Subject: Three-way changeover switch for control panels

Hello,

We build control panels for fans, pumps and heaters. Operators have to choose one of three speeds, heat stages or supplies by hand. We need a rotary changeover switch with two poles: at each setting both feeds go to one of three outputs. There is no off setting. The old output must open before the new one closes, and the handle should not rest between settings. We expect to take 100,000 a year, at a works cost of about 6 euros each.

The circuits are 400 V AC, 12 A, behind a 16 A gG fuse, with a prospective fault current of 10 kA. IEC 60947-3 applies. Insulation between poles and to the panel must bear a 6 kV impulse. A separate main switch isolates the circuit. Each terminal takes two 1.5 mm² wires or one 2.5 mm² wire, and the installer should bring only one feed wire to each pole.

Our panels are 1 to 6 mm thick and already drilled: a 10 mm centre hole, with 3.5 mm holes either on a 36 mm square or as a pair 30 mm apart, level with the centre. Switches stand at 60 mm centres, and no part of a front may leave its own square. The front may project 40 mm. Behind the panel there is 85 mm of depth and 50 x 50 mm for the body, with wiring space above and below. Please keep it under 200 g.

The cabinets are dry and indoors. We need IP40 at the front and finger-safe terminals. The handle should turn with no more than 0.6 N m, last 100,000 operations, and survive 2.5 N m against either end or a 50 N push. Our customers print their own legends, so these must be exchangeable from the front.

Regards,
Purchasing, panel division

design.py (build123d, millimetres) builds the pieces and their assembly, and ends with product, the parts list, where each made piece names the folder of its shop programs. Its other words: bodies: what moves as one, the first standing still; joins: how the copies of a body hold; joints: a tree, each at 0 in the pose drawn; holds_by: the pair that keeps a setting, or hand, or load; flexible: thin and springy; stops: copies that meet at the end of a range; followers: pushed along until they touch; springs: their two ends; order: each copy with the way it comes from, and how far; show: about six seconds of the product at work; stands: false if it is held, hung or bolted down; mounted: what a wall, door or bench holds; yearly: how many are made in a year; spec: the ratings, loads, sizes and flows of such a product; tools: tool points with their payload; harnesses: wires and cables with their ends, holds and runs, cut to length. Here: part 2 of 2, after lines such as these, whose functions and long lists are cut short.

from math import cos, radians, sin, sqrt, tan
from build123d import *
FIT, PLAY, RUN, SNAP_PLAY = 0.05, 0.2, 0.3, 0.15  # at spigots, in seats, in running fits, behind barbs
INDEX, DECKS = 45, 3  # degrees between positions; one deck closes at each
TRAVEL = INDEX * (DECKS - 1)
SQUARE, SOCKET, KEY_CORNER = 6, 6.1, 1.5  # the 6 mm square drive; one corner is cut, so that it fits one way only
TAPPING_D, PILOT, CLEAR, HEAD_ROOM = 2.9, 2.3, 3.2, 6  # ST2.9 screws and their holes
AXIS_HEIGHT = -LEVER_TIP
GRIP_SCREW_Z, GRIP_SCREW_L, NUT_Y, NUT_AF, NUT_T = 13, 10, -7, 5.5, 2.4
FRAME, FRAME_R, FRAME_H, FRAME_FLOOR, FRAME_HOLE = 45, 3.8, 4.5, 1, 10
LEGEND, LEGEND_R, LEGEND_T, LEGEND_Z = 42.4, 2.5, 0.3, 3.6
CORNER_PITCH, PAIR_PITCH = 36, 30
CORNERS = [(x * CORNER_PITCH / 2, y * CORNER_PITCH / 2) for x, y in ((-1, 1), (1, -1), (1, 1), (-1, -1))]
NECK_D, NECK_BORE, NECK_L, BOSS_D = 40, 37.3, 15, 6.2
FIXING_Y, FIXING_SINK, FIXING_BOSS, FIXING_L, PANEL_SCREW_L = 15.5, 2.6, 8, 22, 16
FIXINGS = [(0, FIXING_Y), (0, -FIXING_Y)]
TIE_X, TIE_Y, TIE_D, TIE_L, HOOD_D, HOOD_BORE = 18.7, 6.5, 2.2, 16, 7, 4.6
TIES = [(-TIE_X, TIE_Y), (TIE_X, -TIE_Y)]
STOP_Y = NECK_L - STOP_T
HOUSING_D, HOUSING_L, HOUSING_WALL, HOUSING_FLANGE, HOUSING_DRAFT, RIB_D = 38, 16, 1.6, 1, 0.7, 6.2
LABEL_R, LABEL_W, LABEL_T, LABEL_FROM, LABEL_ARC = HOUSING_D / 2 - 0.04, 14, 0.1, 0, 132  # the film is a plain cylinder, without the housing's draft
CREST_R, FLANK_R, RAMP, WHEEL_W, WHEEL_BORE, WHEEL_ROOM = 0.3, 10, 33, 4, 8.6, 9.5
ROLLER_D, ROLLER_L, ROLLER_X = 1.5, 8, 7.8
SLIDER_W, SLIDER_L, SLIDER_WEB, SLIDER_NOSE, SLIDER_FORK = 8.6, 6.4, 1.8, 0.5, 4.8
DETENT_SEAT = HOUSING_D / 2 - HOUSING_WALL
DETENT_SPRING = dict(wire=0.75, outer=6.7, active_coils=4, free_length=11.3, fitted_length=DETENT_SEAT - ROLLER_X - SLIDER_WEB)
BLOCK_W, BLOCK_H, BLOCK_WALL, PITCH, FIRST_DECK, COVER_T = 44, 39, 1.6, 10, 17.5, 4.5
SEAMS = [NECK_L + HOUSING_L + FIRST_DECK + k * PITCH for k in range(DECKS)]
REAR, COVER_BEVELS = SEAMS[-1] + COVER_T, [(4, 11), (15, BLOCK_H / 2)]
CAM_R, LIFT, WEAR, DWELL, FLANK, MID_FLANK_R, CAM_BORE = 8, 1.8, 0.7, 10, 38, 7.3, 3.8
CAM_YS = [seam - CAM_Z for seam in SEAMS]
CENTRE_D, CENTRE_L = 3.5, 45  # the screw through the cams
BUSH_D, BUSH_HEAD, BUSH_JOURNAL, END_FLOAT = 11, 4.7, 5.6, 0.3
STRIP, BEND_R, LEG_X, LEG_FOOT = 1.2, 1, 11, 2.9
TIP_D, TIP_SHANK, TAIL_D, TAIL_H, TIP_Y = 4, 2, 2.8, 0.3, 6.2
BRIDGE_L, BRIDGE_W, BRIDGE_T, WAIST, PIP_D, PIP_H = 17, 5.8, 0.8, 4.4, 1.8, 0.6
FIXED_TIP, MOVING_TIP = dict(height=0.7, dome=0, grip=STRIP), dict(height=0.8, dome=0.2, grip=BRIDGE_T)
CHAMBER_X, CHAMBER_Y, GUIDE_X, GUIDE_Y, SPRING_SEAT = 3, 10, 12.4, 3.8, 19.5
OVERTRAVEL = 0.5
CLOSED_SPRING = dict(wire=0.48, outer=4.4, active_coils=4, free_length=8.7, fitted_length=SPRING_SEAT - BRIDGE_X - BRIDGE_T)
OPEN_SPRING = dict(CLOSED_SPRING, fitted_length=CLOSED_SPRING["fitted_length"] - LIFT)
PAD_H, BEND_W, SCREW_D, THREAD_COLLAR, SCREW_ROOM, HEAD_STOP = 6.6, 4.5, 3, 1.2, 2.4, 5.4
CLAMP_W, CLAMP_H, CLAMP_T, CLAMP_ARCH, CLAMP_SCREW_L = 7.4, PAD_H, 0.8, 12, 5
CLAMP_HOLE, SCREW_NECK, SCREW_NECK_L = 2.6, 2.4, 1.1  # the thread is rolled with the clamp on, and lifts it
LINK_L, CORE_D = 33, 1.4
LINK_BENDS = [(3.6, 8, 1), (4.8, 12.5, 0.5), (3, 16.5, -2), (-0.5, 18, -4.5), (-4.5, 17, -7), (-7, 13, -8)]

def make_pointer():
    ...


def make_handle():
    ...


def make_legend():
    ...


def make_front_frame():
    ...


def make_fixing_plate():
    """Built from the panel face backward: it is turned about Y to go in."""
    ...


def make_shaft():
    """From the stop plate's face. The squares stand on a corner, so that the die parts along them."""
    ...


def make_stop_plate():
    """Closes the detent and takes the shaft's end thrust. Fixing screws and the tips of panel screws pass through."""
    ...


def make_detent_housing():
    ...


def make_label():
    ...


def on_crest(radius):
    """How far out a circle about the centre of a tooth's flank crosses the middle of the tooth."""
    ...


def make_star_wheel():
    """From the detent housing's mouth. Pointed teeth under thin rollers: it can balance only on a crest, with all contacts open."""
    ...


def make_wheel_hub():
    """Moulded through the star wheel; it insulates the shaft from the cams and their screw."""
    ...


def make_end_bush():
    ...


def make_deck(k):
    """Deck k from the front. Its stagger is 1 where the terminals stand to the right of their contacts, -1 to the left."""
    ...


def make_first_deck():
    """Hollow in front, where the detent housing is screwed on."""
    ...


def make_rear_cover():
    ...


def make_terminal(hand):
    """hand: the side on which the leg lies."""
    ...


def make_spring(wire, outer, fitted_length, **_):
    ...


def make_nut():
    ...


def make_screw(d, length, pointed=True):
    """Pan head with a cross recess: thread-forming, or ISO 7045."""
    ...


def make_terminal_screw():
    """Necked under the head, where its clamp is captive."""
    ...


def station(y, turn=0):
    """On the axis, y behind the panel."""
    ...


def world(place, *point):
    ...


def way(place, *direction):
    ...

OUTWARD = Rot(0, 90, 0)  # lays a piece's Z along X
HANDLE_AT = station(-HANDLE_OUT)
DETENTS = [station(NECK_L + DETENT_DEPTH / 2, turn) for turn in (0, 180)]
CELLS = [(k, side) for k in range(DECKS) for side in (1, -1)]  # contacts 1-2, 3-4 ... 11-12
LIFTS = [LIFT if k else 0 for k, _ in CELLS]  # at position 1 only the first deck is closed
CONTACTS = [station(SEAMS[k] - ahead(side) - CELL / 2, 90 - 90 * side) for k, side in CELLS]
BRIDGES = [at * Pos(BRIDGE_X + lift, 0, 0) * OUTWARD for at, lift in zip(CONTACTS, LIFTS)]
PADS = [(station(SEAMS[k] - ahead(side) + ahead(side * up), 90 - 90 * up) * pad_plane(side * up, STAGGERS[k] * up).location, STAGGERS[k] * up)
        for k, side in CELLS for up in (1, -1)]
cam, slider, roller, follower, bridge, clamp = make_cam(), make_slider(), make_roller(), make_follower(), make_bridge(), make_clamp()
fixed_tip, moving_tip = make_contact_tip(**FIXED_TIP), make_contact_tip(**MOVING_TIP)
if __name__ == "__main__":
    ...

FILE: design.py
    right_terminal, left_terminal, terminal_screw = make_terminal(1), make_terminal(-1), make_terminal_screw()
    assembly = Compound(children=[
        station(0) * Rot(0, 180, 0) * make_fixing_plate(),  # Fixing plate-1
        station(0) * make_front_frame(),  # Front frame-1
        station(-LEGEND_Z) * make_legend(),  # Legend-1
        HANDLE_AT * make_handle(),  # Handle-1
        HANDLE_AT * make_pointer(),  # Pointer-1
        HANDLE_AT * Pos(0, -SQUARE / 2 - GRIP_SCREW_L, GRIP_SCREW_Z) * Rot(90, 0, 0) * make_screw(SCREW_D, GRIP_SCREW_L, pointed=False),  # Handle screw-1
        HANDLE_AT * Pos(0, NUT_Y, GRIP_SCREW_Z) * Rot(-90, 0, 90) * make_nut(),  # Handle nut-1
        *[station(-FRAME_FLOOR) * Pos(*at) * make_screw(TAPPING_D, PANEL_SCREW_L) for at in CORNERS[:2]],  # Panel screw
        *[station(FIXING_SINK) * Pos(*at) * make_screw(TAPPING_D, FIXING_L) for at in FIXINGS],  # Fixing screw
        *[station(NECK_L) * Pos(*at) * make_screw(TIE_D, TIE_L) for at in TIES],  # Tie screw
        station(STOP_Y, 45) * make_shaft(),  # Shaft-1
        station(NECK_L) * make_stop_plate(),  # Stop plate-1
        station(NECK_L + HOUSING_L) * make_detent_housing(),  # Detent housing-1
        station(NECK_L + LABEL_W + 0.5, LABEL_FROM) * make_label(),  # Label-1
        station(NECK_L) * make_star_wheel(),  # Star wheel-1
        station(NECK_L) * make_wheel_hub(),  # Wheel hub-1
        *[at * Pos(ROLLER_X, 0, -ROLLER_L / 2) * roller for at in DETENTS],  # Roller
        *[at * Pos(ROLLER_X, 0, 0) * OUTWARD * Rot(0, 0, 90) * slider for at in DETENTS],  # Slider
        *[at * Pos(ROLLER_X + SLIDER_WEB, 0, 0) * OUTWARD * make_spring(**DETENT_SPRING) for at in DETENTS],  # Detent spring
        station(SEAMS[0]) * make_first_deck(),  # First deck-1
        station(SEAMS[1]) * make_deck(1),  # Second deck-1
        station(SEAMS[2]) * make_deck(2),  # Third deck-1
        station(SEAMS[2] + PITCH) * make_rear_cover(),  # Rear cover-1
        *[station(y, k * INDEX) * cam for k, y in enumerate(CAM_YS)],  # Cam
        station(CAM_YS[-1] + PITCH / 2, DECKS * INDEX) * make_end_bush(),  # End bush-1
        station(REAR + END_FLOAT) * Rot(180, 0, 0) * make_screw(CENTRE_D, CENTRE_L),  # Centre screw-1
        *[at * Pos(lift, 0, 0) * follower for at, lift in zip(CONTACTS, LIFTS)],  # Follower
        *[at * bridge for at in BRIDGES],  # Bridge
        *[at * Pos(0, 0, BRIDGE_T) * make_spring(**CLOSED_SPRING) for at in BRIDGES[:2]],  # Contact spring closed
        *[at * Pos(0, 0, BRIDGE_T) * make_spring(**OPEN_SPRING) for at in BRIDGES[2:]],  # Contact spring open
        *[at * Pos(LEG_X + STRIP / 2, up * side * TIP_Y, 0) * OUTWARD * fixed_tip for at, (_, side) in zip(CONTACTS, CELLS) for up in (1, -1)],  # Fixed contact tip
        *[at * Pos(0, up * side * TIP_Y, 0) * Rot(0, 180, 0) * moving_tip for at, (_, side) in zip(BRIDGES, CELLS) for up in (1, -1)],  # Moving contact tip
        *[at * right_terminal for at, hand in PADS if hand > 0],  # Right terminal
        *[at * left_terminal for at, hand in PADS if hand < 0],  # Left terminal
        *[at * Pos(0, 0, CORE_D + CLAMP_T) * clamp for at, _ in PADS],  # Clamp washer
        *[at * Pos(0, 0, CORE_D + CLAMP_T) * terminal_screw for at, _ in PADS],  # Terminal screw
    ])

FRONT, BACK = [0, -1, 0], [0, 1, 0]
CLAMP_SCREW = {"bought": f"terminal screw M{SCREW_D}x{CLAMP_SCREW_L} with captive clamp washer (SEMS)", "material": "steel", "finish": "zinc steel"}
STACK = ["First deck-1", "Second deck-1", "Third deck-1", "Rear cover-1"]
TERMINALS = [f"{'Right' if hand > 0 else 'Left'} terminal-{i // 2 + 1}" for i, (_, hand) in enumerate(PADS)]
SPRINGS = [f"Contact spring closed-{n}" for n in (1, 2)] + [f"Contact spring open-{n}" for n in (1, 2, 3, 4)]


def moving_tips(n):
    return [f"Moving contact tip-{2 * n - i}" for i in (1, 0)]


def put(copies, source, travel=20):
    return {"put": [copies] if isinstance(copies, str) else copies, "from": source, "travel": travel}


def plunger_steps(n):
    """Slider n takes its roller and spring, and is set astride the star wheel."""
    out = way(DETENTS[n - 1], 1, 0, 0)
    return [{"group": f"plunger {n}", "steps": [{"put": [f"Slider-{n}"]}, put(f"Roller-{n}", FRONT), put(f"Detent spring-{n}", out)]}, put(f"@plunger {n}", out)]


def cell_steps(n):
    """Contact n: its two terminals, then follower, bridge and spring as one."""
    steps, out, inward = [], way(CONTACTS[n - 1], 1, 0, 0), way(CONTACTS[n - 1], -1, 0, 0)
    for t in (2 * n - 1, 2 * n):
        screw = way(PADS[t - 1][0], 0, 0, 1)
        steps += [{"group": f"terminal {t}", "steps": [{"put": [TERMINALS[t - 1]]}, put(f"Fixed contact tip-{t}", out),
                                                       put([f"Terminal screw-{t}", f"Clamp washer-{t}"], screw)]}, put(f"@terminal {t}", BACK)]
    return steps + [{"group": f"bridge {n}", "steps": [{"put": [f"Bridge-{n}"]}, put(moving_tips(n), inward), put(f"Follower-{n}", inward),
                                                       put(SPRINGS[n - 1], out)]}, put(f"@bridge {n}", BACK)]


def link(pole, front, rear, side, bends=()):
    """A wire loop between two even terminals; side: the side of the rear screw on which it is clamped."""
    ends = {f"t{t}": {"on": TERMINALS[t - 1], "by": "screw", "at": world(PADS[t - 1][0], offset * (SCREW_D + CORE_D) / 2, PAD_H / 2 - 2, CORE_D / 2),
                      "out": way(PADS[t - 1][0], 0, 1, 0)} for t, offset in ((front, 1), (rear, side))}
    run = {"via": [f"t{rear}", LINK_L, *[world(PADS[rear - 1][0], *at) for at in bends], f"t{front}"], "dressed": bool(bends)}
    return {"name": f"Link {front}-{rear}", "ends": ends, "runs": [run], "wires": [[pole, f"t{front}.1", f"t{rear}.1", "1.5 mm2 black", 12]]}


product = {
    "name": "Rotary cam changeover switch",
    "yearly": 100000,
    "pieces": {
        "Handle": {"folder": "handle", "material": "PA6-GF30", "finish": "#2c2c2e plastic"},
        "Pointer": {"folder": "pointer", "material": "ABS", "finish": "white plastic"},
        "Legend": {"folder": "legend", "material": "aluminium 5052-H32", "finish": "brushed aluminium", "flexible": True},
        "Front frame": {"folder": "front_frame", "material": "PA6 V0", "finish": "#2c2c2e plastic"},
        "Fixing plate": {"folder": "fixing_plate", "material": "PA6-GF30 V0", "finish": "#343235 plastic"},
        "Shaft": {"folder": "shaft", "material": "zinc", "finish": "zinc"},  # ZnAl4Cu1
        "Stop plate": {"folder": "stop_plate", "material": "steel DC01", "finish": "zinc steel"},
        "Detent housing": {"folder": "detent_housing", "material": "PA6-GF30 V0", "finish": "#343235 plastic"},
        "Label": {"folder": "label", "material": "PET", "finish": "#d8dadc plastic"},
        "Star wheel": {"folder": "star_wheel", "material": "sintered steel", "finish": "steel"},
        "Wheel hub": {"folder": "wheel_hub", "material": "PA6", "finish": "#e4e2cc plastic"},
        "Slider": {"folder": "slider", "material": "acetal (POM)", "finish": "white plastic"},
        "Detent spring": {"folder": "detent_spring", "material": "spring steel", "finish": "steel"},
        "First deck": {"folder": "first_deck", "material": "PA6 V0", "finish": "#3c393a plastic"},
        "Second deck": {"folder": "second_deck", "material": "PA6 V0", "finish": "#3c393a plastic"},
        "Third deck": {"folder": "third_deck", "material": "PA6 V0", "finish": "#3c393a plastic"},
        "Rear cover": {"folder": "rear_cover", "material": "PA6 V0", "finish": "#343235 plastic"},
        "Cam": {"folder": "cam", "material": "PA6 V0", "finish": "#e4e2cc plastic"},
        "End bush": {"folder": "end_bush", "material": "PBT-GF30 V0", "finish": "black plastic"},
        "Follower": {"folder": "follower", "material": "PBT-GF30 V0", "finish": "grey plastic"},
        "Bridge": {"folder": "bridge", "material": "copper ETP", "finish": "copper"},
        # All six contact springs are one part, listed at its two fitted lengths
        "Contact spring closed": {"folder": "contact_spring_closed", "material": "stainless spring steel 301", "finish": "stainless steel"},
        "Contact spring open": {"folder": "contact_spring_open", "material": "stainless spring steel 301", "finish": "stainless steel"},
        **{f"{hand} terminal": {"folder": f"{hand.lower()}_terminal", "material": "brass C260", "finish": "brass"} for hand in ("Right", "Left")},
        **{f"{name} contact tip": {"bought": f"silver contact rivet {TIP_D} x {tip['height']}, shank {TIP_SHANK}, 12 A", "finish": "silver", "grams": 0.13,
                                   "material": "silver-nickel 90/10, bonded to copper"} for name, tip in (("Fixed", FIXED_TIP), ("Moving", MOVING_TIP))},
        "Clamp washer": {**CLAMP_SCREW, "grams": 0.27},
        "Terminal screw": {**CLAMP_SCREW, "grams": 0.62,
                           "threads": [{"male": True, "d": SCREW_D, "pitch": 0.5, "from": [0, 0, -SCREW_NECK_L], "to": [0, 0, -CLAMP_SCREW_L]}]},
        "Roller": {"bought": f"hardened dowel pin {ROLLER_D} m6 x {ROLLER_L}, steel, ISO 8734", "material": "hardened steel, 60 HRC", "finish": "ground steel", "grams": 0.11},
        "Handle screw": {"bought": f"ISO7045 M{SCREW_D}x{GRIP_SCREW_L}"},
        "Handle nut": {"bought": f"ISO4032 M{SCREW_D}"},
        "Panel screw": {"bought": f"TAPPING {TAPPING_D}x{PANEL_SCREW_L}"},
        "Fixing screw": {"bought": f"TAPPING {TAPPING_D}x{FIXING_L}"},
        "Tie screw": {"bought": f"TAPPING {TIE_D}x{TIE_L}"},
        "Centre screw": {"bought": f"TAPPING {CENTRE_D}x{CENTRE_L}"},
    },
    "bodies": {
        "body": ["Fixing plate-1"],
        "rotor": ["Shaft-1", "Handle-1", "Pointer-1", "Handle screw-1", "Handle nut-1", "Star wheel-1", "Wheel hub-1",
                  "Cam-1", "Cam-2", "Cam-3", "End bush-1", "Centre screw-1"],
        # Each roller also spins in its slider, and each bridge rocks in its fork
        **{f"detent {n}": [f"Slider-{n}", f"Roller-{n}"] for n in (1, 2)},
        **{f"contact {n}": [f"Follower-{n}", f"Bridge-{n}", *moving_tips(n)] for n, _ in enumerate(CELLS, 1)},
    },
    "joins": [
        ["Pointer-1", "Handle-1", "snap"], ["Legend-1", "Front frame-1", "snap"], ["Label-1", "Detent housing-1", "glue"],
        ["Wheel hub-1", "Star wheel-1", "overmould"],
        *[[behind, front, "snap"] for front, behind in zip(STACK, STACK[1:])],
        *[[f"Fixed contact tip-{t}", terminal, "stake"] for t, terminal in enumerate(TERMINALS, 1)],
        *[[rivet, f"Bridge-{n}", "stake"] for n, _ in enumerate(CELLS, 1) for rivet in moving_tips(n)],
    ],
    "joints": [
        {"name": "select", "type": "hinge", "on": "body", "moves": "rotor", "at": [0, 0, AXIS_HEIGHT], "axis": BACK, "range": [0, TRAVEL],
         "holds_by": ["Roller-1", "Star wheel-1"]},
        *[{"name": f"detent {n}", "type": "slide", "on": "body", "moves": f"detent {n}", "at": world(at, ROLLER_X, 0, 0), "axis": way(at, 1, 0, 0),
           "range": [0, on_crest(FLANK_R - CREST_R) + CREST_R + ROLLER_D / 2 - ROLLER_X + PLAY]} for n, at in enumerate(DETENTS, 1)],
        *[{"name": f"contact {n}", "type": "slide", "on": "body", "moves": f"contact {n}", "at": world(at, LEG_X, 0, 0), "axis": way(at, 1, 0, 0),
           "range": [-lift, LIFT + OVERTRAVEL - lift]} for n, (at, lift) in enumerate(zip(CONTACTS, LIFTS), 1)],
    ],
    "stops": [
        *[{"joint": "select", "at": end, "between": ["Star wheel-1", "Detent housing-1"]} for end in (0, TRAVEL)],
        *[{"joint": f"contact {n}", "at": -lift, "between": [moving_tips(n)[0], f"Fixed contact tip-{2 * n - 1}"]} for n, lift in enumerate(LIFTS, 1)],
    ],
    "followers": [
        *[{"joint": f"detent {n}", "between": [f"Roller-{n}", "Star wheel-1"], "toward": -1} for n in (1, 2)],
        *[{"joint": f"contact {n}", "between": [f"Follower-{n}", f"Cam-{k + 1}"], "toward": -1} for n, (k, _) in enumerate(CELLS, 1)],
    ],
    "springs": [
        *[{"copy": f"Detent spring-{n}", "from": [f"detent {n}", world(at, ROLLER_X + SLIDER_WEB, 0, 0)], "to": ["body", world(at, DETENT_SEAT, 0, 0)]}
          for n, at in enumerate(DETENTS, 1)],
        *[{"copy": spring, "from": [f"contact {n}", world(BRIDGES[n - 1], 0, 0, BRIDGE_T)], "to": ["body", world(CONTACTS[n - 1], SPRING_SEAT, 0, 0)]}
          for n, spring in enumerate(SPRINGS, 1)],
    ],
    "order": [
        {"put": ["Detent housing-1"]},
        put("Label-1", [0, 0, 1], 30), put("First deck-1", BACK), put(["Tie screw-1", "Tie screw-2"], FRONT, 30),
        {"group": "detent", "steps": [{"put": ["Star wheel-1"]}, put("Wheel hub-1", BACK), *plunger_steps(1), *plunger_steps(2)]}, put("@detent", FRONT, 30),
        put("Stop plate-1", FRONT), put("Shaft-1", FRONT), put("Fixing plate-1", FRONT, 50), put(["Fixing screw-1", "Fixing screw-2"], FRONT, 60),
        *[step for k in range(DECKS) for step in (put(f"Cam-{k + 1}", BACK), *cell_steps(2 * k + 1), *cell_steps(2 * k + 2), put(STACK[k + 1], BACK))][:-1],
        put("End bush-1", BACK), put("Rear cover-1", BACK), put("Centre screw-1", BACK, 50),
        put("Front frame-1", FRONT, 35), put(["Panel screw-1", "Panel screw-2"], FRONT, 50), put("Legend-1", FRONT, 35),
        {"group": "handle", "steps": [{"put": ["Handle-1"]}, put("Pointer-1", FRONT, 25), put("Handle nut-1", BACK)]},
        put("@handle", FRONT, 35), put("Handle screw-1", [0, 0, -1], 30),
    ],
    "harnesses": [link("L1", 2, 6, -1), link("L1", 6, 10, 1, LINK_BENDS), link("L2", 4, 8, -1), link("L2", 8, 12, 1, LINK_BENDS)],
    "show": [{"move": {"select": angle}, "seconds": seconds} for angle in (INDEX, TRAVEL, INDEX, 0) for seconds in (1, 0.5)],
    "stands": False,
    "mounted": ["Fixing plate-1"],  # a panel of 1 to 6 mm is clamped between it and the front frame
    "spec": {"volts": 400, "amps": 12, "hz": 50, "ka": 10, "bil_kv": 6, "watts_lost": 0.7, "ip": 40, "grams": 150, "size": [FRAME, None, None],
             "mates": [["Fixing plate-1", f"holes {CORNER_PITCH}"], ["Fixing plate-1", f"holes {PAIR_PITCH}"]],
             # After the handle, the legend and panel screws come off, and the body leaves to the rear
             "swap": {"pull": FRONT, "grip": "Handle-1", "release": "Handle screw-1", "live": False, "tools": True},
             "work": [{"drive": "select", "by": "hand", "out": "contact 1", "travel": LIFT, "newtons": 10}],
             "loads": [{"joint": "select", "newton_metres": 2.5}]},
}
